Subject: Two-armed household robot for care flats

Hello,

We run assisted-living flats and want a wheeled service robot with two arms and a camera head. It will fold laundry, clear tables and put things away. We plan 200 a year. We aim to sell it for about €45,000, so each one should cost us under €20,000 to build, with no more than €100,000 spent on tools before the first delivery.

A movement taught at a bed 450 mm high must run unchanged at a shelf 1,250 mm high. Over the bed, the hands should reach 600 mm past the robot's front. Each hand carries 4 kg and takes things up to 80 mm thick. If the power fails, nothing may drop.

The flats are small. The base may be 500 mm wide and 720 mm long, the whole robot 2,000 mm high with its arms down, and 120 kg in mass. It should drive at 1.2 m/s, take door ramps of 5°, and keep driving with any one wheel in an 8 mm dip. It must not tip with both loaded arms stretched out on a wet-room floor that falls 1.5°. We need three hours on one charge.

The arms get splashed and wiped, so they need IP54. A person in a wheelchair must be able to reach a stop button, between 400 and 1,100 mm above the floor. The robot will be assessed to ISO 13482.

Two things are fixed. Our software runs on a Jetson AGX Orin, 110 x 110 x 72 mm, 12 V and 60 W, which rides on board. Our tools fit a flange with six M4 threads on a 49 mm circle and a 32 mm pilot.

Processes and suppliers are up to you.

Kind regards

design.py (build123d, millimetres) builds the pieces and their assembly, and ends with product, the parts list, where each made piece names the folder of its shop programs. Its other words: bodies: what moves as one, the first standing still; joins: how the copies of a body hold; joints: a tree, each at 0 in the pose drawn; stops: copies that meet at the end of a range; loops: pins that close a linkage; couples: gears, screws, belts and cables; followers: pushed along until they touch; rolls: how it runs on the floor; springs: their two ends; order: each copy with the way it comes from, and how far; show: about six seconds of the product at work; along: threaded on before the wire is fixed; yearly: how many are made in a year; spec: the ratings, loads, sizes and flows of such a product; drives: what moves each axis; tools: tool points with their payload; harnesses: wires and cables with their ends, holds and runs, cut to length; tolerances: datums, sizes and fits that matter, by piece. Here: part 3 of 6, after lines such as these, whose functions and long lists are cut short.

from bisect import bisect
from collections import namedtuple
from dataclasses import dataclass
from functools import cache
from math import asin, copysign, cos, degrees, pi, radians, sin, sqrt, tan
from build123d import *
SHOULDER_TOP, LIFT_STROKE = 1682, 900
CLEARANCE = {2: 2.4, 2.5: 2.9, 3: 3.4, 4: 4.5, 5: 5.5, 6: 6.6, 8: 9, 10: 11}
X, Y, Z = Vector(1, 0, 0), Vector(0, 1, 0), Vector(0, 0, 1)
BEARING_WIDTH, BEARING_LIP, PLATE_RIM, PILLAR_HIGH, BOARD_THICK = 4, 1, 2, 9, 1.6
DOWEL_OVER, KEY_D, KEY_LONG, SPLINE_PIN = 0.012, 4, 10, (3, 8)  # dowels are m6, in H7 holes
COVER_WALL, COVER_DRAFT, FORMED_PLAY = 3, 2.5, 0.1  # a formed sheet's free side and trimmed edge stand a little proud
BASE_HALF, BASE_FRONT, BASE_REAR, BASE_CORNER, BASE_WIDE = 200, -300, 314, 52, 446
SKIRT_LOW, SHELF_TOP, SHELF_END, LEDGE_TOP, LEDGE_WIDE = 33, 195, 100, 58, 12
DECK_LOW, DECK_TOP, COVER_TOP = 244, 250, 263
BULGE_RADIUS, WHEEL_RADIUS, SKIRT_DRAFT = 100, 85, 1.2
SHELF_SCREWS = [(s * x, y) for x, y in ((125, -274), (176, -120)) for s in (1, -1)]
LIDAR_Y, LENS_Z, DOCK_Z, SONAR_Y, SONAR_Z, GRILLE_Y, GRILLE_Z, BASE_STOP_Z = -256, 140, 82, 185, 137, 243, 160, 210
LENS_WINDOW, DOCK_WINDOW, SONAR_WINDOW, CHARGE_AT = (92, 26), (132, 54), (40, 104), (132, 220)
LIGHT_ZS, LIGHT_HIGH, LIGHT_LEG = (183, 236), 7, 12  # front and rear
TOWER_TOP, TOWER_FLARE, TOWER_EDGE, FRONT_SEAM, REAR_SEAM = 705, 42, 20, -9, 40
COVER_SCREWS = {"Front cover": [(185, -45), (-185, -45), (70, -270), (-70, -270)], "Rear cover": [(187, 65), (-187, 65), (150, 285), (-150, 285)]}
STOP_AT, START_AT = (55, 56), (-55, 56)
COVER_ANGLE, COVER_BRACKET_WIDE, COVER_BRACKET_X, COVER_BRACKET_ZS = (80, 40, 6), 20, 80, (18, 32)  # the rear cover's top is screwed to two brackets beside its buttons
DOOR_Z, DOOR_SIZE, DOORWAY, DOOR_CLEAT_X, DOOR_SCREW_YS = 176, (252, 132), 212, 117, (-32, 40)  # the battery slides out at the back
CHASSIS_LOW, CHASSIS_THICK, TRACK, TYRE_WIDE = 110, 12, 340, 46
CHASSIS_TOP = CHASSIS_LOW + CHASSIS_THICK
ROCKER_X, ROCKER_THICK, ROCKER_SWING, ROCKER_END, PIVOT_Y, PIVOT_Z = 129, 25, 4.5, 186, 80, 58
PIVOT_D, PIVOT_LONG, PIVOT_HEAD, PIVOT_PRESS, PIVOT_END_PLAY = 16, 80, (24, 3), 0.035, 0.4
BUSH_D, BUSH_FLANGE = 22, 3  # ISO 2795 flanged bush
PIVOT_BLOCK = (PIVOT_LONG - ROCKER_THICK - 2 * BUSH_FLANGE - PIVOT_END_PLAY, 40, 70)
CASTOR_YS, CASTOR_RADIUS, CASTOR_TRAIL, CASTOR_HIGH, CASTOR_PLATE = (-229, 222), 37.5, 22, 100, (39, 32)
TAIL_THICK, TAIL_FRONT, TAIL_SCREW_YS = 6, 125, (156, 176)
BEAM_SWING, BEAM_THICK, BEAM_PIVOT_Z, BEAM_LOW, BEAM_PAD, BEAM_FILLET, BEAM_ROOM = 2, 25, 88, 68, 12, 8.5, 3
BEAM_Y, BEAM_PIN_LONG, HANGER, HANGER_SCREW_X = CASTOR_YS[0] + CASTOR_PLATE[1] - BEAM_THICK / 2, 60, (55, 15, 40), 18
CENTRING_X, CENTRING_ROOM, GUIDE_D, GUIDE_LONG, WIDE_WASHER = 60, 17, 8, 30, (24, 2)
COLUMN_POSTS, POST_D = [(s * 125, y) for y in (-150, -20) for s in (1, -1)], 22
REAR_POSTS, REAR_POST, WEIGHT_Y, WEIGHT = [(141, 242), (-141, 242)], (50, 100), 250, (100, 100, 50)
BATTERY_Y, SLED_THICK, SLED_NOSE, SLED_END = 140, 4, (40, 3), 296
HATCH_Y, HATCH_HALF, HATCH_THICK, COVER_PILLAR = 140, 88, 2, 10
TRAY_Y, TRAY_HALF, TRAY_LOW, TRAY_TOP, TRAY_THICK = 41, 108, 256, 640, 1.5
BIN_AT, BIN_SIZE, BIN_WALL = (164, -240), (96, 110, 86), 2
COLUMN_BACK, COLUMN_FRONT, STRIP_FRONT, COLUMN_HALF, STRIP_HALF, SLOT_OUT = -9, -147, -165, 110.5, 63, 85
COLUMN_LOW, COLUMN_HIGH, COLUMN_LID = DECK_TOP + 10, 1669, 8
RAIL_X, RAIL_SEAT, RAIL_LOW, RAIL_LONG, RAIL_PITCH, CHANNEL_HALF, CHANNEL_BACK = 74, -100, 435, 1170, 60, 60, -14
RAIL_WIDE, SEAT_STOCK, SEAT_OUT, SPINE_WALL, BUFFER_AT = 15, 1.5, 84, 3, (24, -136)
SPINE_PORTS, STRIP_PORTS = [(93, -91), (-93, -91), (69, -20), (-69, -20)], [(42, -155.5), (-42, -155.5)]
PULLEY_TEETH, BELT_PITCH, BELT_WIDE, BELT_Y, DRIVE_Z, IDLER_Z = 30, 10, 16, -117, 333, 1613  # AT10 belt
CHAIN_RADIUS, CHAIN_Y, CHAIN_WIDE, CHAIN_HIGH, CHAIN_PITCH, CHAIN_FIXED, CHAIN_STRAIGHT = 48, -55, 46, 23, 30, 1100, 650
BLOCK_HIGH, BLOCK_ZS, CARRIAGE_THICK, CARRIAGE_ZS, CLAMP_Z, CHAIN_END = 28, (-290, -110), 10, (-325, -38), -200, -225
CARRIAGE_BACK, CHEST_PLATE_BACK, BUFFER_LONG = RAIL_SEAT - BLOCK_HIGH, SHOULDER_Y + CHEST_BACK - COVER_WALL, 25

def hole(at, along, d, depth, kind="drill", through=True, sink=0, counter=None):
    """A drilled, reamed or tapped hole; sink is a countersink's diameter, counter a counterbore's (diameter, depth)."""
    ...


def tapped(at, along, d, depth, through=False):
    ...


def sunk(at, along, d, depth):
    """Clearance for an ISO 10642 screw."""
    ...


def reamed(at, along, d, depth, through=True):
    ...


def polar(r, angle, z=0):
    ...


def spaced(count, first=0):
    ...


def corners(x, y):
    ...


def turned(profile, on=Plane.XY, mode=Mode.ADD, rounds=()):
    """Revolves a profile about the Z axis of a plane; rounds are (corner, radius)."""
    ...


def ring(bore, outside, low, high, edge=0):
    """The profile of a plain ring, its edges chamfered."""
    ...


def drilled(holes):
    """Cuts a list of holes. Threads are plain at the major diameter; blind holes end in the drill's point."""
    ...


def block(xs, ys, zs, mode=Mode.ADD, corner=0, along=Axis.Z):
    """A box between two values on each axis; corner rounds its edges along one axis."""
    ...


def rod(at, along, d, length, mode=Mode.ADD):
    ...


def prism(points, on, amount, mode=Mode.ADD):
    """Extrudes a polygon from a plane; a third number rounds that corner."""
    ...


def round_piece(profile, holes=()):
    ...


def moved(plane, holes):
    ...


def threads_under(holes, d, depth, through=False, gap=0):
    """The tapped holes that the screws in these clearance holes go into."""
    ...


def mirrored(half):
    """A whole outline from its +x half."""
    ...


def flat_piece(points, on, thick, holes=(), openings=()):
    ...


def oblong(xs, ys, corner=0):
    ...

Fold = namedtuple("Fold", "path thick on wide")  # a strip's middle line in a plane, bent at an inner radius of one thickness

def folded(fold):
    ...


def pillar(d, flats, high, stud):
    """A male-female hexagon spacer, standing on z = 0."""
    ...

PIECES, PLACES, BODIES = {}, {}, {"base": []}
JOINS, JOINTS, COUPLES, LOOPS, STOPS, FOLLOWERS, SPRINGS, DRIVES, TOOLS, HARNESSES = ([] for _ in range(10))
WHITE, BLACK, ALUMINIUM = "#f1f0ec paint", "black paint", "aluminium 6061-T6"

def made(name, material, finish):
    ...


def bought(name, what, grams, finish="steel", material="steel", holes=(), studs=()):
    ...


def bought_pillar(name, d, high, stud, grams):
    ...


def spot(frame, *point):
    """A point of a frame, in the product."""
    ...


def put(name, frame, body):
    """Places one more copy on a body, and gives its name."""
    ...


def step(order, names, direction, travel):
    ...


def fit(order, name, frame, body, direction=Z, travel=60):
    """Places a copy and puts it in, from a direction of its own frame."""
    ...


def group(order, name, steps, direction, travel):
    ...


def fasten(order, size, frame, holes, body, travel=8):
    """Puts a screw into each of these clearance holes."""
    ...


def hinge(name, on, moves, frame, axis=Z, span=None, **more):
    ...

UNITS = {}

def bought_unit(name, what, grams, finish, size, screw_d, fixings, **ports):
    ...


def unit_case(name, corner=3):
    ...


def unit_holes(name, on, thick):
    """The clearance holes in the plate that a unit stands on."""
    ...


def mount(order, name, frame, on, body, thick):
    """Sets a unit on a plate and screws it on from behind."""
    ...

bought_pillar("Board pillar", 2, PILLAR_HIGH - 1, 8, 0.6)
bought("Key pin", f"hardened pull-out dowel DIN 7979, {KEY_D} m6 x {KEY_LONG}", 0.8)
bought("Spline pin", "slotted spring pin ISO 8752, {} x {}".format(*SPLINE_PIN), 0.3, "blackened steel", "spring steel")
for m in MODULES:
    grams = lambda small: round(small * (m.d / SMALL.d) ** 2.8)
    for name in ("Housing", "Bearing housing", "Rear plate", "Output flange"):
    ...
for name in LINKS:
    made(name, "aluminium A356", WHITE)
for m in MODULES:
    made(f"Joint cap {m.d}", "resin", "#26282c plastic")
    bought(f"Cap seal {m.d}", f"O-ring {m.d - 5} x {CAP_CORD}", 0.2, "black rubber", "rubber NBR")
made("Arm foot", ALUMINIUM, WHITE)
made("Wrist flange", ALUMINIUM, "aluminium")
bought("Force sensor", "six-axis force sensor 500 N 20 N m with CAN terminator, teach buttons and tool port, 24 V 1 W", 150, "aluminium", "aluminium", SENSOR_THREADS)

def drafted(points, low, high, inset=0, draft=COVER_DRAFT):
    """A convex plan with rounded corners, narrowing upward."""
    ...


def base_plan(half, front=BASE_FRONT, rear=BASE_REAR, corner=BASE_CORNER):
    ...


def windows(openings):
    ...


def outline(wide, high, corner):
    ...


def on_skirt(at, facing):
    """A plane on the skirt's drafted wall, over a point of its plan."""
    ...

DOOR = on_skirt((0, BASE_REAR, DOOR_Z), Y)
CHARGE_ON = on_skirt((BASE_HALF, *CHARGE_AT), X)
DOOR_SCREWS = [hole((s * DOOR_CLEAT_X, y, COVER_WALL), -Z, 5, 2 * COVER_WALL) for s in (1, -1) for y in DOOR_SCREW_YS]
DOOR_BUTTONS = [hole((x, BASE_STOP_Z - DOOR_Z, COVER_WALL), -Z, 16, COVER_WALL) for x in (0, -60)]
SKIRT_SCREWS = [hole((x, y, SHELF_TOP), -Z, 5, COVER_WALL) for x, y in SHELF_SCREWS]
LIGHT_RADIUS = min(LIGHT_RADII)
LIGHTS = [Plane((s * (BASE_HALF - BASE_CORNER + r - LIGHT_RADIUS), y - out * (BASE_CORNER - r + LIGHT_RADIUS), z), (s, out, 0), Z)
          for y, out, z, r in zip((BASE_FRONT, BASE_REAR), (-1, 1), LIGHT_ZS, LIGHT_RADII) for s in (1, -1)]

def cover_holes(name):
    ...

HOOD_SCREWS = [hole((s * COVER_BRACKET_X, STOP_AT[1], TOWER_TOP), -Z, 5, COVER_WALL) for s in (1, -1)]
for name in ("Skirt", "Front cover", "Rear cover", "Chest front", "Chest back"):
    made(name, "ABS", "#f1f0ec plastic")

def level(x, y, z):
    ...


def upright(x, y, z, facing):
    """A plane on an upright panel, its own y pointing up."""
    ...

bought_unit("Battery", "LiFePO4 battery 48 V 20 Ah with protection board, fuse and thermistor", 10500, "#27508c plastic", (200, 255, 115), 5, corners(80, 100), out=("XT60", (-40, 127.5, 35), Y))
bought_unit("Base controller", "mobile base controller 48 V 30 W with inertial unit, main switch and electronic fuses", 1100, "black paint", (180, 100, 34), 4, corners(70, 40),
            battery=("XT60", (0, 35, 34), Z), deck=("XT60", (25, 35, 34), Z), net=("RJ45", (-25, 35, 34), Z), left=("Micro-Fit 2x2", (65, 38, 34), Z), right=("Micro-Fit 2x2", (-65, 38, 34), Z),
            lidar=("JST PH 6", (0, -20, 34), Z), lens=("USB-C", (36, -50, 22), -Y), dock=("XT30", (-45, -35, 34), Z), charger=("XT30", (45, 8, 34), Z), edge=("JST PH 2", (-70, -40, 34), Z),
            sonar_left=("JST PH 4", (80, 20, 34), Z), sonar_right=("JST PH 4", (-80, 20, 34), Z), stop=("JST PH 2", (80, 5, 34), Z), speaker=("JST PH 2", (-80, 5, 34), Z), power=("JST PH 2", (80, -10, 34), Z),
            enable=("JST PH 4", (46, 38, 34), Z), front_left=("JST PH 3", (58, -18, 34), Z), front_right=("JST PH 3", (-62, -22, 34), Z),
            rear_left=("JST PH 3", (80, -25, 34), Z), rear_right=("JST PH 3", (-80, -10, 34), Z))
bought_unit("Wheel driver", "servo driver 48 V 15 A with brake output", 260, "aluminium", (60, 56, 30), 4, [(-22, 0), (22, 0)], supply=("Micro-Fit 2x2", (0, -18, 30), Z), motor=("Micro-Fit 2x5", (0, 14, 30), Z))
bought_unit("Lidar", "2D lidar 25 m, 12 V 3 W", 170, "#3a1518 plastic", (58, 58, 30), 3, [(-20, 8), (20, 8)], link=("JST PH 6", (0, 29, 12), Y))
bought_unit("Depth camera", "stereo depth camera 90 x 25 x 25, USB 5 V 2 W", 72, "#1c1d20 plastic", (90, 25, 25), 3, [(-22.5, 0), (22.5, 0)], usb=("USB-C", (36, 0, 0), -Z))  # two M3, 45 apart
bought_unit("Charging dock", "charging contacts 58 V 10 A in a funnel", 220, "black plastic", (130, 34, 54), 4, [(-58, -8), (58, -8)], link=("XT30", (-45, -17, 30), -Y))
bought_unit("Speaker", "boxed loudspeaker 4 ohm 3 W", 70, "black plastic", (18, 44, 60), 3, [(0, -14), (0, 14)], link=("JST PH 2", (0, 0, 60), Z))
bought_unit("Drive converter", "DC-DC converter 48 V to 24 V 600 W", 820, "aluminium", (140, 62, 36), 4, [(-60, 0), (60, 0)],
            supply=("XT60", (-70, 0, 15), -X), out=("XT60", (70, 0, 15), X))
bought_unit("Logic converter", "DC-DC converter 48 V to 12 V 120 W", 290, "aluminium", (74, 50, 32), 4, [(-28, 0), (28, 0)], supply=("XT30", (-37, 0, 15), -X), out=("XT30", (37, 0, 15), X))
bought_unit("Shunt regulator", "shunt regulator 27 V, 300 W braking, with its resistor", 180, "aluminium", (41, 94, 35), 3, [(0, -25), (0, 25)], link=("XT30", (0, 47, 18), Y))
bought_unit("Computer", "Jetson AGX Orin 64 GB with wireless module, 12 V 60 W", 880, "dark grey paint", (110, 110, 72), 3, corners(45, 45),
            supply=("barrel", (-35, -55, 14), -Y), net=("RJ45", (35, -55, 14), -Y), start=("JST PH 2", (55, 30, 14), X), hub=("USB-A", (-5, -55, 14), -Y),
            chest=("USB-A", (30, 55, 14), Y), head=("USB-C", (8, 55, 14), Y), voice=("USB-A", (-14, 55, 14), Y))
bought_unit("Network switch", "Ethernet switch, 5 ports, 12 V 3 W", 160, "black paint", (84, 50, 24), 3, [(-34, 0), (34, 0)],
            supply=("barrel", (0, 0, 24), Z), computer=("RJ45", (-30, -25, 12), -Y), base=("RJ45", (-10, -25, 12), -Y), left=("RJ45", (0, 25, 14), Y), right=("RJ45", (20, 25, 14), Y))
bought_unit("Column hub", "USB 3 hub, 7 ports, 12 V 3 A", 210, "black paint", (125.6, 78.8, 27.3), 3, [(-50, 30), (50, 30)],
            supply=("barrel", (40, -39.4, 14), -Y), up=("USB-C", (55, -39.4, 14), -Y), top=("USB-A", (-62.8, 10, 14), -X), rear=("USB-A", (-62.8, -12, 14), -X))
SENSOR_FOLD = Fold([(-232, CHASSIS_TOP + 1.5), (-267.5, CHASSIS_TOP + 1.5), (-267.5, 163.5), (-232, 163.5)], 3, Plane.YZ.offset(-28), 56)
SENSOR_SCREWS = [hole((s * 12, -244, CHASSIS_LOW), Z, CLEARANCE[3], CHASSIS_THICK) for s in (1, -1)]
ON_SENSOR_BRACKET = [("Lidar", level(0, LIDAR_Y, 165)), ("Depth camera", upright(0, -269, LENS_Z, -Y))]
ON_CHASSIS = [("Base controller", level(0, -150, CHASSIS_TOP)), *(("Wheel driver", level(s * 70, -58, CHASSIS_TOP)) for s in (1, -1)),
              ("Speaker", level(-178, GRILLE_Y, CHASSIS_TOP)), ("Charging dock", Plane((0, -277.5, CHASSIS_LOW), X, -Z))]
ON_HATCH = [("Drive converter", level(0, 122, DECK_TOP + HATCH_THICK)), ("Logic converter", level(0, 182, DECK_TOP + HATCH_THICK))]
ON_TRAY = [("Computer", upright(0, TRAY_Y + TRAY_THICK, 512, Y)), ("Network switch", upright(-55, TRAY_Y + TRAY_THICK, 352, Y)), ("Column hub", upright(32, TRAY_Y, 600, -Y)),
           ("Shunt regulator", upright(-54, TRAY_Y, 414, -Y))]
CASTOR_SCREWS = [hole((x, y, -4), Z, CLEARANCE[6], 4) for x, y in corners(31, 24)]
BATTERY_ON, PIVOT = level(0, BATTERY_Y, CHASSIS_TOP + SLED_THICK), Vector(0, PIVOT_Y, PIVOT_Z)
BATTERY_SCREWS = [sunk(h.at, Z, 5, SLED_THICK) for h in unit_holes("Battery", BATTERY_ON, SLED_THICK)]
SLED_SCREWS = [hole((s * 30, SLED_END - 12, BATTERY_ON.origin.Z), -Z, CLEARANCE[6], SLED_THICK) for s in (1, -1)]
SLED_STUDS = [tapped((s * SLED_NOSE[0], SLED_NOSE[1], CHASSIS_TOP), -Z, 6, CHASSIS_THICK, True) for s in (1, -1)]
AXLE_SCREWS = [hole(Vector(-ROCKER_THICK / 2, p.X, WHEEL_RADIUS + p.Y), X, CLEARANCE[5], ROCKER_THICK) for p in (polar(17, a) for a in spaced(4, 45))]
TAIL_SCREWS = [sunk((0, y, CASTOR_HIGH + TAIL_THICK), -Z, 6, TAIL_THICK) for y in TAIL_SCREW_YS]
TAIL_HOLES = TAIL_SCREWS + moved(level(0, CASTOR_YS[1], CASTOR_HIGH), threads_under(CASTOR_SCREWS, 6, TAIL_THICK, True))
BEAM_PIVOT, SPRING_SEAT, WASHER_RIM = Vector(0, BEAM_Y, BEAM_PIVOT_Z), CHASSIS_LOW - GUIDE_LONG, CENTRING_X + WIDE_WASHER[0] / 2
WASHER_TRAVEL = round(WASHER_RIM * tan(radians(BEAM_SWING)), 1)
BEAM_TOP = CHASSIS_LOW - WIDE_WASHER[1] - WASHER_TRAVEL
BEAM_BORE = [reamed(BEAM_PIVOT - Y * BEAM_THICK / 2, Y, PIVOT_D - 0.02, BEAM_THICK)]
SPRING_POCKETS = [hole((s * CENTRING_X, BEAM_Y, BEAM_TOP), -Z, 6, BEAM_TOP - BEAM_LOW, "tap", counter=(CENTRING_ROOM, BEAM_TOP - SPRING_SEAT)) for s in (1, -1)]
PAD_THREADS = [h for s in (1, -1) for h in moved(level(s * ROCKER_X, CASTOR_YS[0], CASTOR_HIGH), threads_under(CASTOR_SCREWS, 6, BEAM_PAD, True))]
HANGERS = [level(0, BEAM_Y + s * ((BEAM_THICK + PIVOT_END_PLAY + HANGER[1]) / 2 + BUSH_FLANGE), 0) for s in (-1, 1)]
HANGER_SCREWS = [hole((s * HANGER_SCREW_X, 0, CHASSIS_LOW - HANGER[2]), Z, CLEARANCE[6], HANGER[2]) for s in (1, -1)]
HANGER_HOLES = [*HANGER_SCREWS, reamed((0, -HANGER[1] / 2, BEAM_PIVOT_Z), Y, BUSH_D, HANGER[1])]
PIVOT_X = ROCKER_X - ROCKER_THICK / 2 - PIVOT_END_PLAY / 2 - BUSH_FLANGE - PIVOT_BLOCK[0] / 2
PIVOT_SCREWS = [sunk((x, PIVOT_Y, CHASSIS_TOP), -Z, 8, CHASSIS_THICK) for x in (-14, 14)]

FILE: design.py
PIVOT_BLOCK_HOLES = [*threads_under(PIVOT_SCREWS, 8, 16), reamed(PIVOT - X * PIVOT_BLOCK[0] / 2, X, BUSH_D, PIVOT_BLOCK[0])]
WEIGHT_SCREWS = [sunk((0, WEIGHT_Y + y, CHASSIS_TOP), -Z, 8, CHASSIS_THICK) for y in (-30, 30)]
REAR_POST_SCREWS = [*(sunk((x, 35, CHASSIS_LOW), Z, 8, CHASSIS_THICK) for x in (-14, 14)), *(hole((0, y, DECK_TOP), -Z, CLEARANCE[8], DECK_TOP - DECK_LOW) for y in (-30, 28))]
REAR_POST_HOLES, WEIGHT_HOLES = threads_under(REAR_POST_SCREWS, 8, 16), threads_under(WEIGHT_SCREWS, 8, 16)
POST_SCREWS = [sunk((x, y, CHASSIS_LOW), Z, 8, CHASSIS_THICK) for x, y in COLUMN_POSTS] + [h for at in REAR_POSTS for h in moved(level(*at, 0), REAR_POST_SCREWS[:2])]
DECK_SCREWS = [h for at in REAR_POSTS for h in moved(level(*at, 0), REAR_POST_SCREWS[2:])]
HATCH_SCREWS = [hole((x, HATCH_Y + y, DECK_TOP + HATCH_THICK), -Z, CLEARANCE[4], HATCH_THICK) for x in (8 - HATCH_HALF, HATCH_HALF - 8) for y in (8 - HATCH_HALF, 0, HATCH_HALF - 8)]
CHASSIS_HOLES = [*POST_SCREWS, *SENSOR_SCREWS, *WEIGHT_SCREWS, *SLED_STUDS, *threads_under(SLED_SCREWS, 6, CHASSIS_THICK, True), *(h for name, on in ON_CHASSIS for h in unit_holes(name, on, CHASSIS_THICK)),
                 *(h for on in HANGERS for h in moved(on, threads_under(HANGER_SCREWS, 6, CHASSIS_THICK, True))),
                 *(hole((s * CENTRING_X, BEAM_Y, CHASSIS_LOW), Z, CENTRING_ROOM, CHASSIS_THICK, sink=CENTRING_ROOM + 1) for s in (1, -1)),
                 *(h for s in (1, -1) for h in moved(level(s * PIVOT_X, 0, 0), PIVOT_SCREWS)),
                 *(tapped((x, y, CHASSIS_LOW), Z, 4, CHASSIS_THICK, True) for x, y in SHELF_SCREWS),
                 *(hole((x, y, CHASSIS_LOW), Z, 24, CHASSIS_THICK) for x, y in ((70, -12), (-70, -12), (-52, -243)))]
DECK_HOLES = [*DECK_SCREWS, *threads_under(HATCH_SCREWS, 4, 6, True), *(hole((x, y, DECK_TOP), -Z, CLEARANCE[8], 6) for x, y in COLUMN_POSTS),
              *(tapped((x, y, DECK_TOP), -Z, 4, 6, True) for spots in COVER_SCREWS.values() for x, y in spots)]
HATCH_HOLES = HATCH_SCREWS + [h for name, on in ON_HATCH for h in unit_holes(name, on, HATCH_THICK)]
DOOR_THREADS = [tapped((0, y, 0), -Z, 4, 12, True) for y in DOOR_SCREW_YS]
POST_HOLES = [tapped((0, 0, 0), Z, 8, 16), tapped((0, 0, DECK_LOW - CHASSIS_TOP), -Z, 8, 16)]
ROCKER_HOLES = [*AXLE_SCREWS, reamed((-ROCKER_THICK / 2, 0, WHEEL_RADIUS), X, 18, ROCKER_THICK), reamed(PIVOT - X * ROCKER_THICK / 2, X, PIVOT_D, ROCKER_THICK), *threads_under(TAIL_SCREWS, 6, 12)]
TRAY_FOLD = Fold([(TRAY_HALF, -6), (TRAY_HALF, TRAY_Y + TRAY_THICK / 2), (-TRAY_HALF, TRAY_Y + TRAY_THICK / 2), (-TRAY_HALF, -6)], TRAY_THICK, Plane.XY.offset(TRAY_LOW), TRAY_TOP - TRAY_LOW)
TRAY_SCREWS = [hole((x, TRAY_Y + TRAY_THICK, z), -Y, CLEARANCE[5], TRAY_THICK) for x, z in ((82, 278), (-82, 300), (82, 440), (-82, 440), (-82, 545))]
COVER_BRACKETS = [Plane((h.at.X, COLUMN_BACK, TOWER_TOP - COVER_WALL), -X, -Z) for h in HOOD_SCREWS]
COVER_BRACKET_SCREWS = [hole((0, COVER_ANGLE[2], z), -Y, CLEARANCE[4], COVER_ANGLE[2]) for z in COVER_BRACKET_ZS]
COVER_BRACKET_HOLES = [*COVER_BRACKET_SCREWS, tapped((0, STOP_AT[1] - COLUMN_BACK, 0), Z, 4, COVER_ANGLE[2], True)]
POWER_BOARD_ON, POWER_BOARD, POWER_FIXINGS = upright(45, TRAY_Y + TRAY_THICK + 10, 350, Y), (104, 108), corners(47, 49)
POWER_SOCKETS = {  # J1 to J15: plug, place, angle, nets
    "base": ("XT60", (-45.5, -12), 90, ["GND", "+48V"]), "drives": ("XT60", (45, -12), 90, ["GND", "+48V_DRIVES"]), "logic": ("XT30", (-25, 5), 90, ["GND", "+48V_LOGIC"]),
    "24 V": ("XT60", (-8, 16), 90, ["GND", "+24V"]), "left": ("XT30", (24, 4), 90, ["GND", "+24V_LEFT"]), "right": ("XT30", (24, 17), 90, ["GND", "+24V_RIGHT"]),
    "lift": ("JST XH 6", (32, 29.5), 0, ["+24V_LIFT", "+24V_LIFT", "GND", "GND", "LIFT_H", "LIFT_L"]),
    "12 V": ("XT30", (-38, 41), 90, ["GND", "+12V_IN"]), "computer": ("XT30", (-10, 41), 90, ["GND", "+12V"]), "switch": ("JST XH 2", (1, 43), 0, ["+12V_AUX", "GND"]),
    "hub": ("JST XH 2", (13, 43), 0, ["+12V_AUX", "GND"]), "chest": ("JST XH 4", (29, 43), 0, ["+12V_AUX", "GND", "LIFT_H", "LIFT_L"]),
    "stop": ("JST PH 2", (-32, -48), 0, ["ENABLE", "COIL"]), "enable": ("JST PH 4", (-18, -48), 0, ["ENABLE", "COIL", "CHECK", "CHECKED"]),
    "shunt": ("XT30", (-19, 22), 90, ["GND", "+24V"])}
TRAY_HOLES = [*TRAY_SCREWS, *(h for name, on in ON_TRAY for h in unit_holes(name, on, TRAY_THICK)), *moved(POWER_BOARD_ON, [hole((x, y, -10), -Z, CLEARANCE[3], TRAY_THICK) for x, y in POWER_FIXINGS])]


def under_chassis(y, swing):
    """The height of the rocker's point at y that meets the chassis after this swing."""
    return PIVOT_Z + (CHASSIS_LOW - PIVOT_Z - (y - PIVOT_Y) * sin(radians(swing))) / cos(radians(swing))


def make_chassis_plate():
    """Notched for the ends of the castor beam, for the wheels, and for the rockers' tails, which stop against the front edge of their notches."""
    swing, tail = radians(ROCKER_SWING), CASTOR_HIGH + TAIL_THICK - PIVOT_Z
    front, rear = PIVOT_Y + ((CHASSIS_LOW - PIVOT_Z) * cos(swing) - tail) / sin(swing), CASTOR_YS[1] + CASTOR_PLATE[1] + 4
    inner, outer = (ROCKER_X + s * (CASTOR_PLATE[0] + 2) for s in (-1, 1))
    before, behind = (CASTOR_YS[0] + s * (CASTOR_PLATE[1] + BEAM_ROOM) for s in (-1, 1))
    nose = [(138, -290, 8), (138, before, 8), (WASHER_RIM + BEAM_ROOM, before, 6), (WASHER_RIM + BEAM_ROOM, behind, 6), (105, behind, 12), (186, -138, 12)]
    half = [*nose, (186, -93), (140.5, -93, 5), (140.5, 93, 5), (186, 93), (186, front), (inner, front, 12), (inner, rear, 5), (outer, rear, 5), (outer, SONAR_Y + 28), (186, SONAR_Y + 28), (186, 300, 42)]
    return flat_piece(mirrored(half), Plane.XY.offset(CHASSIS_LOW), CHASSIS_THICK, CHASSIS_HOLES, [oblong((-55, 55), (-172, -102), 12)])  # air for the controller


def make_deck():
    hatchway = oblong((18 - HATCH_HALF, HATCH_HALF - 18), (HATCH_Y + 18 - HATCH_HALF, HATCH_Y + HATCH_HALF - 18), 10)
    return flat_piece(base_plan(BASE_HALF - 1, BASE_FRONT + 1, BASE_REAR - 1), Plane.XY.offset(DECK_LOW), DECK_TOP - DECK_LOW, DECK_HOLES, [hatchway, oblong((-45, 45), (0, 36), 10)])


def make_hatch():
    return flat_piece(oblong((-HATCH_HALF, HATCH_HALF), (HATCH_Y - HATCH_HALF, HATCH_Y + HATCH_HALF), 8), Plane.XY.offset(DECK_TOP), HATCH_THICK, HATCH_HOLES)


def make_battery_door():
    wide, high = DOOR_SIZE
    return flat_piece(oblong((-wide / 2, wide / 2), (-high / 2, high / 2), 6), Plane.XY, COVER_WALL, DOOR_SCREWS + DOOR_BUTTONS)


def make_door_cleat():
    return flat_piece(oblong((-8, 8), (DOOR_SCREW_YS[0] - 14, DOOR_SCREW_YS[1] + 14)), Plane.XY, -12, DOOR_THREADS)


def make_deck_post():
    return round_piece(ring(0, POST_D, 0, DECK_LOW - CHASSIS_TOP), POST_HOLES)


def make_rear_post():
    return flat_piece(corners(REAR_POST[0] / 2, REAR_POST[1] / 2), Plane.XY.offset(CHASSIS_TOP), DECK_LOW - CHASSIS_TOP, REAR_POST_HOLES)


def make_counterweight():
    return flat_piece(corners(WEIGHT[0] / 2, WEIGHT[1] / 2), level(0, WEIGHT_Y, CHASSIS_LOW), -WEIGHT[2], WEIGHT_HOLES)


def make_battery_sled():
    """Its forked nose slides under two studs. With the plug pulled and two screws out, all just inside the door, it is drawn out by its finger hole."""
    (x, y), half = SLED_NOSE, UNITS["Battery"].size[0] / 2
    fork = [(x - 6.5, y - 9), (x - 4.2, y - 5), (x - 4.2, y + 4.5, 4), (x + 4.2, y + 4.5, 4), (x + 4.2, y - 5), (x + 6.5, y - 9), (x + 15, y - 9)]
    return flat_piece(mirrored([*fork, (x + 18, y + 9), (half, y + 14, 5), (half, SLED_END - 28, 5), (45, SLED_END, 5)]), Plane.XY.offset(CHASSIS_TOP), SLED_THICK, BATTERY_SCREWS + SLED_SCREWS,
                      [oblong((-15, 15), (SLED_END - 24, SLED_END - 7), 6), oblong((-65, 65), (30, 150), 12)])


def make_sled_stud():
    with BuildPart() as piece:
        turned([(0, SLED_THICK + 3.2), (6.5, SLED_THICK + 3.2, 0.6), (6.5, SLED_THICK + 0.1), (4, SLED_THICK + 0.1), (4, 0), (3, 0), (3, -9), (0, -9)])
        block((-7, 7), (-0.8, 0.8), (SLED_THICK + 1.7, SLED_THICK + 4), Mode.SUBTRACT)
    return piece.part


def make_wheel_rocker():
    """A hub motor in front of its pivot, a castor behind. The top of its nose is the stop against the chassis."""
    nose = [(y, under_chassis(y, -ROCKER_SWING), 6) for y in (24, -24)]
    return flat_piece([(-24, 64, 12), (PIVOT_Y - 20, PIVOT_Z - 20, 20), (PIVOT_Y + 22, PIVOT_Z - 20, 20), (ROCKER_END, CASTOR_HIGH - 17, 3), (ROCKER_END, CASTOR_HIGH), (44, CASTOR_HIGH, 10), *nose],
                      Plane.YZ.offset(-ROCKER_THICK / 2), ROCKER_THICK, ROCKER_HOLES)


def make_rocker_tail():
    (x, y), middle = CASTOR_PLATE, CASTOR_YS[1]
    return flat_piece(mirrored([(16, TAIL_FRONT, 4), (16, middle - y - 36, 10), (x, middle - y, 7), (x, middle + y, 7)]), Plane.XY.offset(CASTOR_HIGH), TAIL_THICK, TAIL_HOLES)


def make_castor_beam():
    """A web with a pad for a castor at each end. Its swing ends where a spring's washer lies between its top and the chassis."""
    (x, y), top = CASTOR_PLATE, CASTOR_HIGH + BEAM_PAD
    inner, outer = ROCKER_X - x, ROCKER_X + x
    half = [(WASHER_RIM - 2, BEAM_LOW, 6), (inner - 6, CASTOR_HIGH, BEAM_FILLET), (outer, CASTOR_HIGH, 1), (outer, top, 1), (inner - 4, top, 6), (WASHER_RIM + 3, BEAM_TOP, BEAM_FILLET)]
    with BuildPart() as piece:
        prism(mirrored(half), Plane.XZ.offset(-CASTOR_YS[0] - y), 2 * y)
        block((-inner, inner), (CASTOR_YS[0] - y, BEAM_Y - BEAM_THICK / 2), (BEAM_LOW, top), Mode.SUBTRACT)
        drilled(BEAM_BORE + SPRING_POCKETS + PAD_THREADS)
    return piece.part


def make_beam_hanger():
    return flat_piece(corners(HANGER[0] / 2, HANGER[1] / 2), Plane.XY.offset(CHASSIS_LOW), -HANGER[2], HANGER_HOLES)


def make_centring_spring():
    return round_piece(ring(GUIDE_D + 0.5, 15.5, 0, GUIDE_LONG - WIDE_WASHER[1]))


def make_spring_guide():
    """An ISO 7379 shoulder screw; its shoulder stands on z = 0."""
    top = GUIDE_LONG + 5.5
    with BuildPart() as piece:
        turned([(0, top), (6.5, top, 0.5), (6.5, GUIDE_LONG), (GUIDE_D / 2, GUIDE_LONG), (GUIDE_D / 2, 0), (3, 0), (3, -GUIDE_THREAD[0].depth, 0.6), (0, -GUIDE_THREAD[0].depth)])
        with BuildSketch(Plane.XY.offset(top)):
            RegularPolygon(2, 6, major_radius=False)
        extrude(amount=-3.3, mode=Mode.SUBTRACT)
    return piece.part


def make_pivot_block():
    return flat_piece(corners(PIVOT_BLOCK[0] / 2, PIVOT_BLOCK[1] / 2), level(0, PIVOT_Y, CHASSIS_LOW), -PIVOT_BLOCK[2], PIVOT_BLOCK_HOLES)


def rocker_pin_profile(stock=0):
    """Its head keeps the rocker on from outside; washer and screw close the stack at the inner end."""
    runs, pressed, seat, (head, high) = PIVOT_D / 2 + stock, (PIVOT_D + PIVOT_PRESS) / 2 + stock, PIVOT_LONG - ROCKER_THICK, PIVOT_HEAD
    return [(0, PIVOT_LONG + high), (head / 2, PIVOT_LONG + high, 0.6), (head / 2, PIVOT_LONG), (pressed, PIVOT_LONG), (pressed, seat + 1), (runs, seat), (runs, 0, 0.8), (0, 0)]


PIN_THREAD = [tapped((0, 0, 0), Z, 8, 16)]


def make_rocker_pin():
    return round_piece(rocker_pin_profile(), PIN_THREAD)


def make_washer_m5():
    return round_piece(ring(5.3, 10, 0, 1))


def make_rocker_bush():
    bore, seat = PIVOT_D / 2 + 0.025, BUSH_D / 2 + 0.015
    return round_piece([(bore, BUSH_FLANGE, 0.4), (14, BUSH_FLANGE), (14, 0), (seat, 0), (seat, BUSH_FLANGE - 16, 0.4), (bore, BUSH_FLANGE - 16, 0.4)])


def make_rocker_washer():
    return round_piece(ring(8.4, WIDE_WASHER[0], 0, WIDE_WASHER[1]))


def make_hub_axle():
    """Axle and stator, along z from the rocker's outer face."""
    return round_piece([(0, 46), (10, 46), (10, 41), (57, 41), (57, 15), (10, 15), (10, 10), (23, 10), (23, 0), (8.98, 0), (8.98, -ROCKER_THICK, 0.5), (0, -ROCKER_THICK)], HUB_THREADS)


def make_hub_wheel():
    low = TRACK / 2 - TYRE_WIDE / 2 - ROCKER_X - ROCKER_THICK / 2
    high = low + TYRE_WIDE
    with BuildPart() as piece:
        turned([(0, high - 2), (60, high - 2), (63, high), (WHEEL_RADIUS, high), (WHEEL_RADIUS, low), (63, low), (60, low + 2), (25, low + 2), (25, 10.1), (10.03, 10.1), (10.03, 14), (57.5, 14), (57.5, 42), (10.03, 42), (10.03, 46.1), (0, 46.1)],
               rounds=[((WHEEL_RADIUS, high), 9), ((WHEEL_RADIUS, low), 9)])
    return piece.part


def make_castor_plate():
    x, y = CASTOR_PLATE
    with BuildPart() as piece:
        block((-x, x), (-y, y), (-4, 0), corner=7)
        turned([(0, -4), (24, -4), (24, -14), (6, -14), (6, -22.1), (9, -22.1), (9, -24), (0, -24)])
        drilled(CASTOR_SCREWS)
    return piece.part


def make_castor_fork():
    axle = CASTOR_RADIUS - CASTOR_HIGH
    with BuildPart() as piece:
        prism([(-20, -20), (24, -20), (CASTOR_TRAIL + 12, axle - 11, 9), (CASTOR_TRAIL - 8, axle - 11, 9)], Plane.YZ.offset(-7), 14)
        rod((0, 0, -14.05), -Z, 52, 8)
        turned([(0, -14), (6.03, -14), (6.03, -22.05), (9.2, -22.05), (9.2, -24.2), (0, -24.2)], mode=Mode.SUBTRACT)
        rod((-8, CASTOR_TRAIL, axle), X, 10.06, 16, Mode.SUBTRACT)
    return piece.part


def make_castor_wheel():
    half = [(0, 23), (24, 23), (26, 25), (CASTOR_RADIUS, 25, 3), (CASTOR_RADIUS, 8, 2), (10, 8), (10, 7.1), (5, 7.1)]
    return round_piece([*half, *((r, -z, *edge) for r, z, *edge in reversed(half))])


def make_shelf_pillar():
    return pillar(4, 7, SHELF_TOP - COVER_WALL - CHASSIS_TOP, 7)


def make_cover_pillar():
    return pillar(4, 8, COVER_PILLAR, 6)


def make_tray_pillar():
    return pillar(5, 8, TRAY_Y - COLUMN_BACK, 6)


def make_short_pillar():
    return pillar(3, 5.5, 10, 6)


def make_sensor_bracket():
    with BuildPart() as piece:
        folded(SENSOR_FOLD)
        drilled(SENSOR_BRACKET_HOLES)
    return piece.part


def make_control_tray():
    with BuildPart() as piece:
        folded(TRAY_FOLD)
        for xs, zs in (((-74, 45), (TRAY_LOW + 4, 292)), ((-22, 28), (404, 436))):
            block(xs, (TRAY_Y - 1, TRAY_Y + 3), zs, Mode.SUBTRACT, 8, Axis.Y)
        drilled(TRAY_HOLES)
    return piece.part


def make_cover_bracket():
    """A length of angle on the column's back. It carries the rear cover's top, and takes a blow on the stop button."""
    long, short, wall = COVER_ANGLE
    section = [(0, 0), (long, 0), (long, wall), (wall, wall), (wall, short), (0, short)]
    return flat_piece(section, Plane.YZ.offset(-COVER_BRACKET_WIDE / 2), COVER_BRACKET_WIDE, COVER_BRACKET_HOLES)


def make_power_board():
    wide, high = POWER_BOARD
    return flat_piece(oblong((-wide / 2, wide / 2), (-high / 2, high / 2), 3), Plane.XY, BOARD_THICK, [hole((x, y, 0), Z, 3.2, BOARD_THICK) for x, y in POWER_FIXINGS])


def make_lidar():
    with BuildPart() as piece:
        unit_case("Lidar", 5)
        turned([(0, 73), (25, 73, 3), (28, 30), (0, 30)])
    return piece.part


def camera(name, lenses, vents=()):
    """A bar with round ends, sunk lenses, and vent slots along both sides."""
    with BuildPart() as piece:
        _, high, deep = UNITS[name].size
        unit_case(name, high / 2 - 1.5)
        fillet(piece.edges().group_by(Axis.Z)[-1], 2)
        for x, d in lenses:
            rod((x, 0, deep), -Z, d, 1, Mode.SUBTRACT)
        windows([(outline(14, 2, 1), Plane((x, s * high / 2, z), X, Y * -s), 1.5) for s in (1, -1) for x in vents for z in (8, 13)])
    return piece.part


def make_depth_camera():
    return camera("Depth camera", ((-32, 9), (-11, 7), (18, 9), (32, 8)))


def make_charging_dock():
    with BuildPart() as piece:
        unit_case("Charging dock", 2)
        block((-70, 70), (10, 20), (0, 2), Mode.SUBTRACT)
        with BuildSketch(Plane((0, 17, 28), X, -Y)):
            Rectangle(122, 44)
        extrude(amount=18, taper=30, mode=Mode.SUBTRACT)
        for s in (1, -1):
            block((s * 12, s * 34), (-1, 4), (22, 34))
    return piece.part


def make_computer():
    with BuildPart() as piece:
        unit_case("Computer")
        for x in range(-48, 49, 8):
            block((x - 2.5, x + 2.5), (-51, 51), (64, 72), Mode.SUBTRACT)
    return piece.part


def make_sonar():
    """Its bezel's back lies on z = 0."""
    wide, high = SONAR_WINDOW
    with BuildPart() as piece:
        block((-wide / 2 - 4, wide / 2 + 4), (-high / 2 - 4, high / 2 + 4), (0, 1.2), corner=4)
        block((0.4 - wide / 2, wide / 2 - 0.4), (0.5 - high / 2, high / 2 - 0.5), (-20, 0), corner=4)
        with BuildSketch(Plane.XY.offset(1.2)):
            Rectangle(wide - 5, high - 6)
        extrude(amount=-13, taper=35, mode=Mode.SUBTRACT)
        for s in (1, -1):
            rod((0, s * 22, -12), Z, 15, 4)
    return piece.part


def make_contact_edge():
    """A rubber switching strip round the front of the skirt."""
    inset = 18 * tan(radians(SKIRT_DRAFT))
    x, y, z = BASE_HALF - inset, BASE_FRONT + inset, SKIRT_LOW + 8
    with BuildPart() as piece:
        with BuildLine() as path:
            FilletPolyline((x, BASE_FRONT + 57, z), (x, y, z), (-x, y, z), (-x, BASE_FRONT + 57, z), radius=BASE_CORNER - inset)
        with BuildSketch(Plane(path.line @ 0, X, -Y)) as section:
            Polygon((0.15, -8), (12, -8), (12, 8), (-0.15, 8), align=None)
            fillet(section.vertices().group_by(Axis.X)[-1], 6)
        sweep(path=path.line)
    return piece.part


def make_corner_light():
    """A lit strip round one upper corner of the skirt."""
    lean, tip = LIGHT_HIGH / 2 * tan(radians(SKIRT_DRAFT)), polar(LIGHT_RADIUS, -45) + polar(LIGHT_LEG, -135)
    with BuildPart() as piece:
        with BuildLine() as path:
            FilletPolyline(tip, (LIGHT_RADIUS * sqrt(2), 0), (tip.X, -tip.Y), radius=LIGHT_RADIUS)
        with BuildSketch(Plane(tip, polar(1, -45), polar(1, -135))) as section:
            Polygon((lean, -LIGHT_HIGH / 2), (3, -LIGHT_HIGH / 2), (3, LIGHT_HIGH / 2), (-lean, LIGHT_HIGH / 2), align=None)
            fillet(section.vertices().group_by(Axis.X)[-1], 2)
        sweep(path=path.line)
    return piece.part


def button(head):
    """A 16 mm panel button; the panel's face is z = 0."""
    return round_piece([*head, (8, 0), (8, -14), (7, -14), (7, -26), (0, -26)])


def make_button_nut():
    return flat_piece([tuple(polar(11, a))[:2] for a in spaced(6)], Plane.XY, 3, NUT_THREAD)


def make_nut_m3():
    return flat_piece([tuple(polar(5.5 / sqrt(3), a))[:2] for a in spaced(6)], Plane.XY, 2.4, [tapped((0, 0, 0), Z, 3, 2.4, True)])


def make_stop_button():
    return button([(0, 17), (13, 17, 3), (13, 9), (7, 9), (7, 4), (10.5, 4), (10.5, 0)])


def make_start_button():
    return button([(0, 3), (6.5, 3), (6.5, 2), (9.5, 2, 0.8), (9.5, 0)])


def make_charging_socket():
    """Under its screw cap."""
    return button([(0, 16), (13, 16, 1.5), (13, 4), (11, 4), (11, 3), (15, 3, 0.8), (15, 0)])


def bin_body(inset, past=0):
    wide, deep, high = BIN_SIZE
    body = drafted(oblong((-wide / 2, wide / 2), (-deep / 2, deep / 2), 18), -5, high - inset, inset, 5)
    with BuildPart() as piece:
        add(body.fillet(6 - inset, body.edges().group_by(Axis.Z)[-1]))
        split(bisect_by=Plane.XY.offset(-past))
    return piece.part


def make_bin():
    """Bottom up, as it is formed."""
    with BuildPart() as piece:
        add(bin_body(0))
        add(bin_body(BIN_WALL, 4), mode=Mode.SUBTRACT)
    return piece.part


NUT_THREAD, BUTTON_THREAD = [tapped((0, 0, 0), Z, 16, 3, True)], [tapped((0, 0, 0), -Z, 16, 14)]
HUB_THREADS = [tapped(polar(17, a), Z, 5, 10, True) for a in spaced(4, 45)]
GUIDE_THREAD = [tapped((0, 0, 0), -Z, 6, 11)]
SENSOR_BRACKET_HOLES = [*threads_under(SENSOR_SCREWS, 3, 3, True), *(h for name, on in ON_SENSOR_BRACKET for h in unit_holes(name, on, 3))]
for name in ("Chassis plate", "Deck post", "Deck"):
    made(name, ALUMINIUM, "#2c2c2e paint")
for name in ("Rear post", "Counterweight", "Battery sled", "Rocker tail", "Sensor bracket"):
    made(name, "mild steel S235", "#2c2c2e paint")
for name in ("Hatch", "Control tray"):
    made(name, "aluminium 5052-H32", BLACK)

for name in ("Wheel rocker", "Pivot block", "Castor beam", "Beam hanger"):
    made(name, ALUMINIUM, "aluminium")
made("Cover bracket", ALUMINIUM, BLACK)
made("Power board", "FR4", "green plastic")
for name in ("Battery door", "Door cleat"):
    made(name, "ABS", "#f1f0ec plastic")
made("Bin", "ABS", "#c0281e plastic")
made("Rocker pin", "steel C45", "steel")
bought("Rocker bush", f"oiled sintered bronze flanged bush {PIVOT_D} x {BUSH_D} x 16", 24, "bronze", "bronze")
bought("Rocker washer", "wide washer ISO 7093, 8.4 x 24 x 2", 6, "zinc steel")
bought("Beam pin", f"hardened dowel ISO 8734, {PIVOT_D} m6 x {BEAM_PIN_LONG}", 95)
bought("Centring spring", "die spring ISO 10243, medium, for a 16 hole, 38 mm free, 34 N/mm", 16, "#27508c paint", "spring steel")
bought("Spring guide", f"shoulder screw ISO 7379, {GUIDE_D} x {GUIDE_LONG}, M6", 19, "blackened steel", studs=GUIDE_THREAD)
bought("Sled stud", "shouldered pan screw DIN 923, M6 x 4", 6, "zinc steel", studs=[tapped((0, 0, 0), -Z, 6, 9)])
bought("Hub axle", "hub servo motor 6.5 inch, 48 V 250 W, with encoder and spring-applied brake", 1800, holes=HUB_THREADS)
bought("Hub wheel", PIECES["Hub axle"]["bought"], 2000, "black rubber", "aluminium")
for name, grams, finish in (("Castor plate", 190, "zinc steel"), ("Castor fork", 170, "zinc steel"), ("Castor wheel", 190, "dark grey plastic")):
    bought(name, "twin-wheel swivel castor 75, 80 kg", grams, finish)
bought_pillar("Shelf pillar", 4, SHELF_TOP - COVER_WALL - CHASSIS_TOP, 7, 25)
bought_pillar("Cover pillar", 4, COVER_PILLAR, 6, 4)
bought_pillar("Tray pillar", 5, TRAY_Y - COLUMN_BACK, 6, 22)
bought_pillar("Short pillar", 3, 10, 6, 2)
bought("Sonar", "ultrasonic sensor set 12 V 0.5 W", 60, "#f1f0ec plastic", "ABS")
bought("Contact edge", "self-adhesive safety contact edge 16 x 12", 110, "black rubber", "rubber EPDM")
bought("Corner light", "self-adhesive RGB light strip 7 x 100, 12 V 1 W", 4, "white plastic", "silicone")
bought("Stop button", "emergency stop button 16 mm, twist release, 60 V 3 A", 18, "#c0281e plastic", "PA6", studs=BUTTON_THREAD)
bought("Start button", "lit push button 16 mm, 24 V 1 A", 14, "stainless steel", "stainless steel", studs=BUTTON_THREAD)
bought("Charging socket", "round charging socket 16 mm with cap, 60 V 10 A", 22, "black plastic", "PA6", studs=BUTTON_THREAD)
bought("Button nut", "panel nut M16 x 1", 3, holes=NUT_THREAD)
PIECES["Nut M3"], PIECES["Washer M5"] = {"bought": "ISO4032 M3"}, {"bought": "ISO7089 M5"}
HOME = Location()


def castor(order, k, at, on, screw_size):
    frame, axle = Pos(*at, CASTOR_HIGH), Pos(at[0], at[1] + CASTOR_TRAIL, CASTOR_RADIUS) * Rot(0, 90, 0)
    parts = [put("Castor plate", frame, on), put("Castor fork", frame, f"castor {k}"), put("Castor wheel", axle, f"castor wheel {k}")]
    step(order, parts, -Z, 30)
    fasten(order, screw_size, frame, CASTOR_SCREWS, on, 110)
    hinge(f"castor {k}", on, f"castor {k}", frame * Pos(0, 0, -18))
    hinge(f"castor wheel {k}", f"castor {k}", f"castor wheel {k}", axle)
    return [f"castor wheel {k}", parts[2]]


def castor_beam(order):
    """The beam with its springs, castors and hangers, built on the bench. Gives each wheel's joint and copy."""
    swings, steps, castors = "castor beam", [], []
    hinge(swings, "base", swings, Pos(BEAM_PIVOT), Y, (-BEAM_SWING, BEAM_SWING), holds_by="load")
    beam = fit(steps, "Castor beam", HOME, swings)
    JOINS.append([fit(steps, "Beam pin", Plane(BEAM_PIVOT - Y * BEAM_PIN_LONG / 2, X, Y).location, swings, Z, BEAM_PIN_LONG), beam, "press"])
    for k, (side, s) in enumerate((("left", 1), ("right", -1)), 1):
        gives, seat, fitted = f"{side} centring", Pos(s * CENTRING_X, BEAM_Y, SPRING_SEAT), GUIDE_LONG - WIDE_WASHER[1]
        spring = fit(steps, "Centring spring", seat, swings)
        washer = fit(steps, "Rocker washer", seat * Pos(0, 0, fitted), gives, Z, 20)
        guide = fit(steps, "Spring guide", seat, swings)
        JOINTS.append({"name": gives, "type": "slide", "on": swings, "moves": gives, "at": spot(seat, 0, 0, fitted), "axis": [0, 0, 1], "range": [-WASHER_TRAVEL, 0]})
        SPRINGS.append({"copy": spring, "from": [swings, spot(seat, 0, 0, 0)], "to": [gives, spot(seat, 0, 0, fitted)]})
        FOLLOWERS.append({"joint": gives, "between": [washer, "Chassis plate-1"], "toward": 1})
        STOPS.extend({"joint": joint, "at": at, "between": [washer, part]} for joint, at, part in ((gives, 0, guide), (gives, -WASHER_TRAVEL, beam), (swings, -s * BEAM_SWING, "Chassis plate-1")))
        castors.append(castor(steps, k, (s * ROCKER_X, CASTOR_YS[0]), swings, "ISO4762 M6x16"))
    for name, on, inward in zip(("front", "rear"), HANGERS, (Y, -Y)):
        bushed = []
        hanger = fit(bushed, "Beam hanger", on.location, "base")
        JOINS.append([fit(bushed, "Rocker bush", on.location * Plane(Z * BEAM_PIVOT_Z + inward * HANGER[1] / 2, X, inward).location, "base", Z, 25), hanger, "press"])
        group(steps, f"{name} hanger", bushed, -inward, 25)
    group(order, swings, steps, -Z, 90)
    fasten(order, "ISO4762 M6x50", HOME, [h for on in HANGERS for h in moved(on, HANGER_SCREWS)], "base")  # tightened on a feeler gauge for the end play
    return castors


def running_gear(order):
    """On each side a rocker with a hub motor and the rear castor, and in front the castor beam. Gives each wheel's joint and copy."""
    driven, castors = [], []
    for k, (side, s) in enumerate((("left", 1), ("right", -1)), 1):
        rocks, wheel, frame, bearing = f"{side} suspension", f"{side} wheel", Pos(s * ROCKER_X, 0, 0), Pos(s * PIVOT_X, 0, 0)
        hub = frame * Plane((s * ROCKER_THICK / 2, 0, WHEEL_RADIUS), Y * s, X * s).location
        pin_end, steps, bushed = frame * Plane(PIVOT + X * s * (ROCKER_THICK / 2 - PIVOT_LONG), Y, X * s).location, [], []
        hinge(rocks, "base", rocks, bearing * Pos(PIVOT), X, (-ROCKER_SWING, ROCKER_SWING), holds_by="load")
        rocker = fit(steps, "Wheel rocker", frame, rocks)
        JOINS.append([fit(steps, "Rocker pin", pin_end, rocks, Z, PIVOT_LONG + 10), rocker, "press"])
        tail = fit(steps, "Rocker tail", frame, rocks)
        fasten(steps, "ISO10642 M6x16", frame, TAIL_SCREWS, rocks)
        axle, tyre = put("Hub axle", hub, rocks), put("Hub wheel", hub, wheel)
        step(steps, [axle, tyre], X * s, 40)
        under_heads = frame * Rot(0, 0, 90 - 90 * s) * Pos(-1, 0, 0)  # the washers keep the tips 1.1 off the turning hub
        step(steps, [put("Washer M5", under_heads * Plane(h.at, z_dir=h.along).location, rocks) for h in AXLE_SCREWS], X * -s, 20)
        fasten(steps, "ISO4762 M5x35", under_heads, AXLE_SCREWS, rocks)
        castors.append(castor(steps, k + 2, (s * ROCKER_X, CASTOR_YS[1]), rocks, "ISO4762 M6x10"))
        pivot = fit(bushed, "Pivot block", bearing, "base")
        JOINS.extend([fit(bushed, "Rocker bush", bearing * Plane(PIVOT + out * PIVOT_BLOCK[0] / 2, Y, out).location, "base", Z, 25), pivot, "press"] for out in (X, -X))
        group(steps, f"{side} pivot", bushed, X * -s, 65)
        fit(steps, "Rocker washer", pin_end * Pos(0, 0, -2), rocks, -Z, 20)
        fasten(steps, "ISO7380 M8x16", pin_end, [hole((0, 0, -2), Z, CLEARANCE[8], 2)], rocks)
        group(order, rocks, steps, -Z, 90)
        fasten(order, "ISO10642 M8x25", bearing, PIVOT_SCREWS, "base")
        STOPS.extend({"joint": rocks, "at": at, "between": [part, "Chassis plate-1"]} for at, part in ((-ROCKER_SWING, rocker), (ROCKER_SWING, tail)))
        hinge(wheel, rocks, wheel, Pos(s * TRACK / 2, 0, WHEEL_RADIUS), X)
        DRIVES.append({"joint": wheel, "by": [axle, tyre], "rated": 8, "peak": 20, "speed": 1010, "brake": True})
        driven.append([wheel, tyre])
    return driven + castors + castor_beam(order)


def battery(order):
    steps = []
    step(order, [put("Sled stud", Pos(h.at), "base") for h in SLED_STUDS], Z, 20)
    fit(steps, "Battery sled", HOME, "base")
    fit(steps, "Battery", BATTERY_ON.location, "base", Z, 20)
    fasten(steps, "ISO10642 M5x12", HOME, BATTERY_SCREWS, "base")
    group(order, "battery", steps, Y, 320)
    fasten(order, "ISO4762 M6x16", HOME, SLED_SCREWS, "base")


def panel_button(order, name, frame):
    fit(order, name, frame, "base", Z, 35)
    fit(order, "Button nut", frame * Pos(0, 0, -COVER_WALL - 3), "base", -Z, 30)


def mobile_base(order):
    order.append({"put": [put("Chassis plate", HOME, "base")]})
    step(order, [put("Deck post", Pos(x, y, CHASSIS_TOP), "base") for x, y in COLUMN_POSTS] + [put("Rear post", Pos(*at), "base") for at in REAR_POSTS], Z, 20)
    fasten(order, "ISO10642 M8x25", HOME, POST_SCREWS, "base")
    fit(order, "Counterweight", HOME, "base", -Z)
    fasten(order, "ISO10642 M8x25", HOME, WEIGHT_SCREWS, "base")
    for name, on in ON_CHASSIS:
        mount(order, name, HOME, on, "base", CHASSIS_THICK)
    steps = []
    fit(steps, "Sensor bracket", HOME, "base")
    for name, on in ON_SENSOR_BRACKET:
        mount(steps, name, HOME, on, "base", SENSOR_FOLD.thick)
    group(order, "front sensors", steps, Z, 30)
    fasten(order, "ISO4762 M3x16", HOME, SENSOR_SCREWS, "base")
    wheels = running_gear(order)
    battery(order)
    step(order, [put("Shelf pillar", Pos(x, y, CHASSIS_TOP), "base") for x, y in SHELF_SCREWS], Z, 20)
    steps = []
    skirt = fit(steps, "Skirt", HOME, "base")
    JOINS.extend([fit(steps, "Sonar", on_skirt((s * BASE_HALF, SONAR_Y, SONAR_Z), X * s).location, "base", Z, 30), skirt, "glue"] for s in (1, -1))
    JOINS.append([fit(steps, "Contact edge", HOME, "base", -Y, 70), skirt, "glue"])
    JOINS.extend([fit(steps, "Corner light", on.location, "base", X, 30), skirt, "glue"] for on in LIGHTS)
    JOINS.extend([fit(steps, "Door cleat", DOOR.location * Pos(s * DOOR_CLEAT_X, 0, -COVER_WALL), "base", -Z, 30), skirt, "glue"] for s in (1, -1))
    fit(steps, "Battery door", DOOR.location, "base")
    fasten(steps, "ISO7380 M4x16", DOOR.location, DOOR_SCREWS, "base")
    for name, h in zip(("Stop button", "Start button"), DOOR_BUTTONS):
        panel_button(steps, name, DOOR.location * Pos(h.at))
    panel_button(steps, "Charging socket", CHARGE_ON.location)
    group(order, "skirt", steps, Z, 230)
    fasten(order, "ISO7380 M4x8", HOME, SKIRT_SCREWS, "base")
    fit(order, "Deck", HOME, "base")
    fasten(order, "ISO7380 M8x16", HOME, DECK_SCREWS, "base")
    return wheels


def control_box(order):
    step(order, [put("Tray pillar", upright(h.at.X, COLUMN_BACK, h.at.Z, Y).location, "base") for h in TRAY_SCREWS], Y, 20)
    steps, board = [], POWER_BOARD_ON.location
    fit(steps, "Control tray", HOME, "base")
    for name, on in ON_TRAY:
        mount(steps, name, HOME, on, "base", TRAY_THICK)
    step(steps, [put("Short pillar", board * Pos(x, y, -10), "base") for x, y in POWER_FIXINGS], Y, 20)
    step(steps, [put("Nut M3", board * Pos(x, y, -10 - TRAY_THICK) * Rot(180, 0, 0), "base") for x, y in POWER_FIXINGS], -Y, 20)
    fit(steps, "Power board", board, "base")
    fasten(steps, "ISO4762 M3x6", board, [hole((x, y, BOARD_THICK), -Z, 3.2, BOARD_THICK) for x, y in POWER_FIXINGS], "base")
    group(order, "control tray", steps, Y, 80)
    fasten(order, "ISO4762 M5x10", HOME, TRAY_SCREWS, "base")
    steps = []
    fit(steps, "Hatch", HOME, "base")
    for name, on in ON_HATCH:
        mount(steps, name, HOME, on, "base", HATCH_THICK)
    order.extend([{"group": "converters", "steps": steps}, {"put": ["@converters"], "path": [[0, 0, 8], [0, 280, 0]]}])
    fasten(order, "ISO7380 M4x8", HOME, HATCH_SCREWS, "base")
    for on in COVER_BRACKETS:
        fit(order, "Cover bracket", on.location, "base", Y, 20)
        fasten(order, "ISO4762 M4x12", on.location, COVER_BRACKET_SCREWS, "base")


def fairings(order):
    for name, s in (("Front cover", -1), ("Rear cover", 1)):
        step(order, [put("Cover pillar", Pos(x, y, DECK_TOP), "base") for x, y in COVER_SCREWS[name]], Z, 20)
        steps = []
        cover = fit(steps, name, HOME, "base")
        if s > 0:
            panel_button(steps, "Stop button", Pos(*STOP_AT, TOWER_TOP))
            panel_button(steps, "Start button", Pos(*START_AT, TOWER_TOP))
            order.append({"group": "rear cover", "steps": steps})
        order.append({"put": ["@rear cover" if s > 0 else cover], "path": [[0, 0, 26], [0, s * 330, 0]]})
        fasten(order, "ISO7380 M4x8", Pos(0, 0, FORMED_PLAY), cover_holes(name), "base")
    fasten(order, "ISO7380 M4x10", Pos(0, 0, FORMED_PLAY), HOOD_SCREWS, "base")
    JOINS.append([fit(order, "Bin", Pos(*BIN_AT, COVER_TOP + 1.5 * FORMED_PLAY + BIN_SIZE[2]) * Rot(180, 0, 0), "base", -Z), "Front cover-1", "rests"])


# ================================================================ column and lift
def facing_front(y):
    """A plane whose x and y are the product's x and z."""
    return Plane.XZ.offset(-y)


bought_unit("Colour camera", "USB colour camera 5 V 1 W", 25, "black plastic", (30, 26, 16), 2.5, [(-11, 0), (11, 0)], lead=("JST PH 4", (0, -5, 0), -Z))
bought_unit("Limit switch", "inductive limit switch, 5 mm range, PNP, 24 V 0.3 W", 15, "#d08a1c plastic", (18, 30, 9), 3, [(0, -8), (0, 8)], lead=("lead", (0, -15, 4.5), -Y))
LIFT_LOW = SHOULDER_TOP - LIFT_STROKE
LIFT_ON = upright(0, RAIL_SEAT + 8, DRIVE_Z, -Y)
STOP_TOP = LIFT_LOW + CARRIAGE_ZS[0] - BUFFER_LONG
REAR_EYE, FRONT_EYE = upright(0, COLUMN_BACK, 1600, Y), upright(0, -140, COLUMN_HIGH + COLUMN_LID + 18, -Y)
ON_SPINE = [("Colour camera", REAR_EYE), *(("Limit switch", Plane((-32, CHANNEL_BACK, z + CHAIN_END - 21 + 8 * s), X * s, -Y)) for z, s in ((LIFT_LOW, -1), (SHOULDER_TOP, 1)))]
RAIL_SCREWS = [hole((0, -15, z), Y, CLEARANCE[4], 15, counter=(7.5, 5.3)) for z in range(15, RAIL_LONG, RAIL_PITCH)]
BLOCK_THREADS = [tapped((x, -BLOCK_HIGH, z), Y, 4, 5) for x, z in corners(13, 13)]  # size 15 guide block: M4 x 5 at 26 x 26
DRIVE_PLATE_SCREWS = [hole((x, RAIL_SEAT - 6, DRIVE_Z + z), Y, CLEARANCE[6], 6) for x, z in corners(RAIL_X, 45)]
IDLER_PLATE_SCREWS = [hole((x, RAIL_SEAT - 6, IDLER_Z + 24 + z), Y, CLEARANCE[6], 6) for x, z in corners(RAIL_X, 14)]
IDLER_SCREW = [hole((0, BELT_Y - 3, IDLER_Z), Y, CLEARANCE[10], RAIL_SEAT - BELT_Y + 3)]
JACK_SCREW = [sunk((0, RAIL_SEAT + 10, COLUMN_HIGH + COLUMN_LID), -Z, 6, COLUMN_LID)]
TENSION_THREADS = [*threads_under(IDLER_SCREW, 10, 20, True), tapped((0, RAIL_SEAT + 10, IDLER_Z + 35), -Z, 6, 20)]
STOP_SCREWS = [hole((x, -39, -10), Y, CLEARANCE[5], 39) for x in (-8, 8)]
STOP_BLOCKS = [level(s * BUFFER_AT[0], RAIL_SEAT - 6, STOP_TOP) for s in (1, -1)]
STOP_HOLES = [*STOP_SCREWS, tapped((0, BUFFER_AT[1] - STOP_BLOCKS[0].origin.Y, 0), -Z, 5, 9)]
FOOT_SCREWS = [hole((x, y, COLUMN_LOW), -Z, CLEARANCE[8], 10) for x, y in COLUMN_POSTS]
PORT_SCREWS = {end: [sunk((x, y, z), along, 8, thick) for x, y in SPINE_PORTS] for end, z, along, thick in (("foot", DECK_TOP, Z, 10), ("lid", COLUMN_HIGH + COLUMN_LID, -Z, COLUMN_LID))}
# The front strip stands on two pins and is screwed to the lid only: with the lid off it is drawn out upward.
STRIP_SCREWS = [sunk((x, y, COLUMN_HIGH + COLUMN_LID), -Z, 5, COLUMN_LID) for x, y in STRIP_PORTS]
STRIP_PINS = [reamed((x, y, COLUMN_LOW), -Z, KEY_D, 10) for x, y in STRIP_PORTS]
ARM_X = CHAIN_RADIUS - CHAIN_HIGH / 2 - 3  # the chain's end brackets lie inside its loop
ANCHOR_SIZE, ANCHOR_Z = (12, 30), CHAIN_FIXED - 15
FIXED_END_SCREWS = [sunk((ARM_X + 3, CHAIN_Y + s * 7, CHAIN_FIXED - 12), -X, 3, 3) for s in (1, -1)]
ANCHOR_SCREWS = [hole((ARM_X - ANCHOR_SIZE[0] / 2, COLUMN_BACK, ANCHOR_Z + s * 8), -Y, CLEARANCE[4], COLUMN_BACK - CHANNEL_BACK) for s in (1, -1)]
ANCHOR_HOLES = threads_under(FIXED_END_SCREWS, 3, ANCHOR_SIZE[0], True) + threads_under(ANCHOR_SCREWS, 4, 13)
SPINE_HOLES = [*(h for s in (1, -1) for h in moved(level(s * RAIL_X, RAIL_SEAT, RAIL_LOW), threads_under(RAIL_SCREWS, 4, 8, True))),
               *threads_under(DRIVE_PLATE_SCREWS + IDLER_PLATE_SCREWS, 6, 8, True), *threads_under(PORT_SCREWS["foot"] + PORT_SCREWS["lid"], 8, 24),
               *(tapped((h.at.X, COLUMN_BACK, h.at.Z), -Y, 5, 7) for h in TRAY_SCREWS), *(h for name, on in ON_SPINE for h in unit_holes(name, on, COLUMN_BACK - CHANNEL_BACK)),
               *(h for on in COVER_BRACKETS for h in moved(on, threads_under(COVER_BRACKET_SCREWS, 4, COLUMN_BACK - CHANNEL_BACK, True))),
               *ANCHOR_SCREWS, hole(REAR_EYE.origin - Z * 5, -Y, 12, 5)]
RAIL_SHOULDER = [(SEAT_OUT, RAIL_LOW), (RAIL_X + RAIL_WIDE / 2, RAIL_LOW + 5), (RAIL_X + RAIL_WIDE / 2, RAIL_LOW + RAIL_LONG - 15), (SEAT_OUT, RAIL_LOW + RAIL_LONG - 10)]
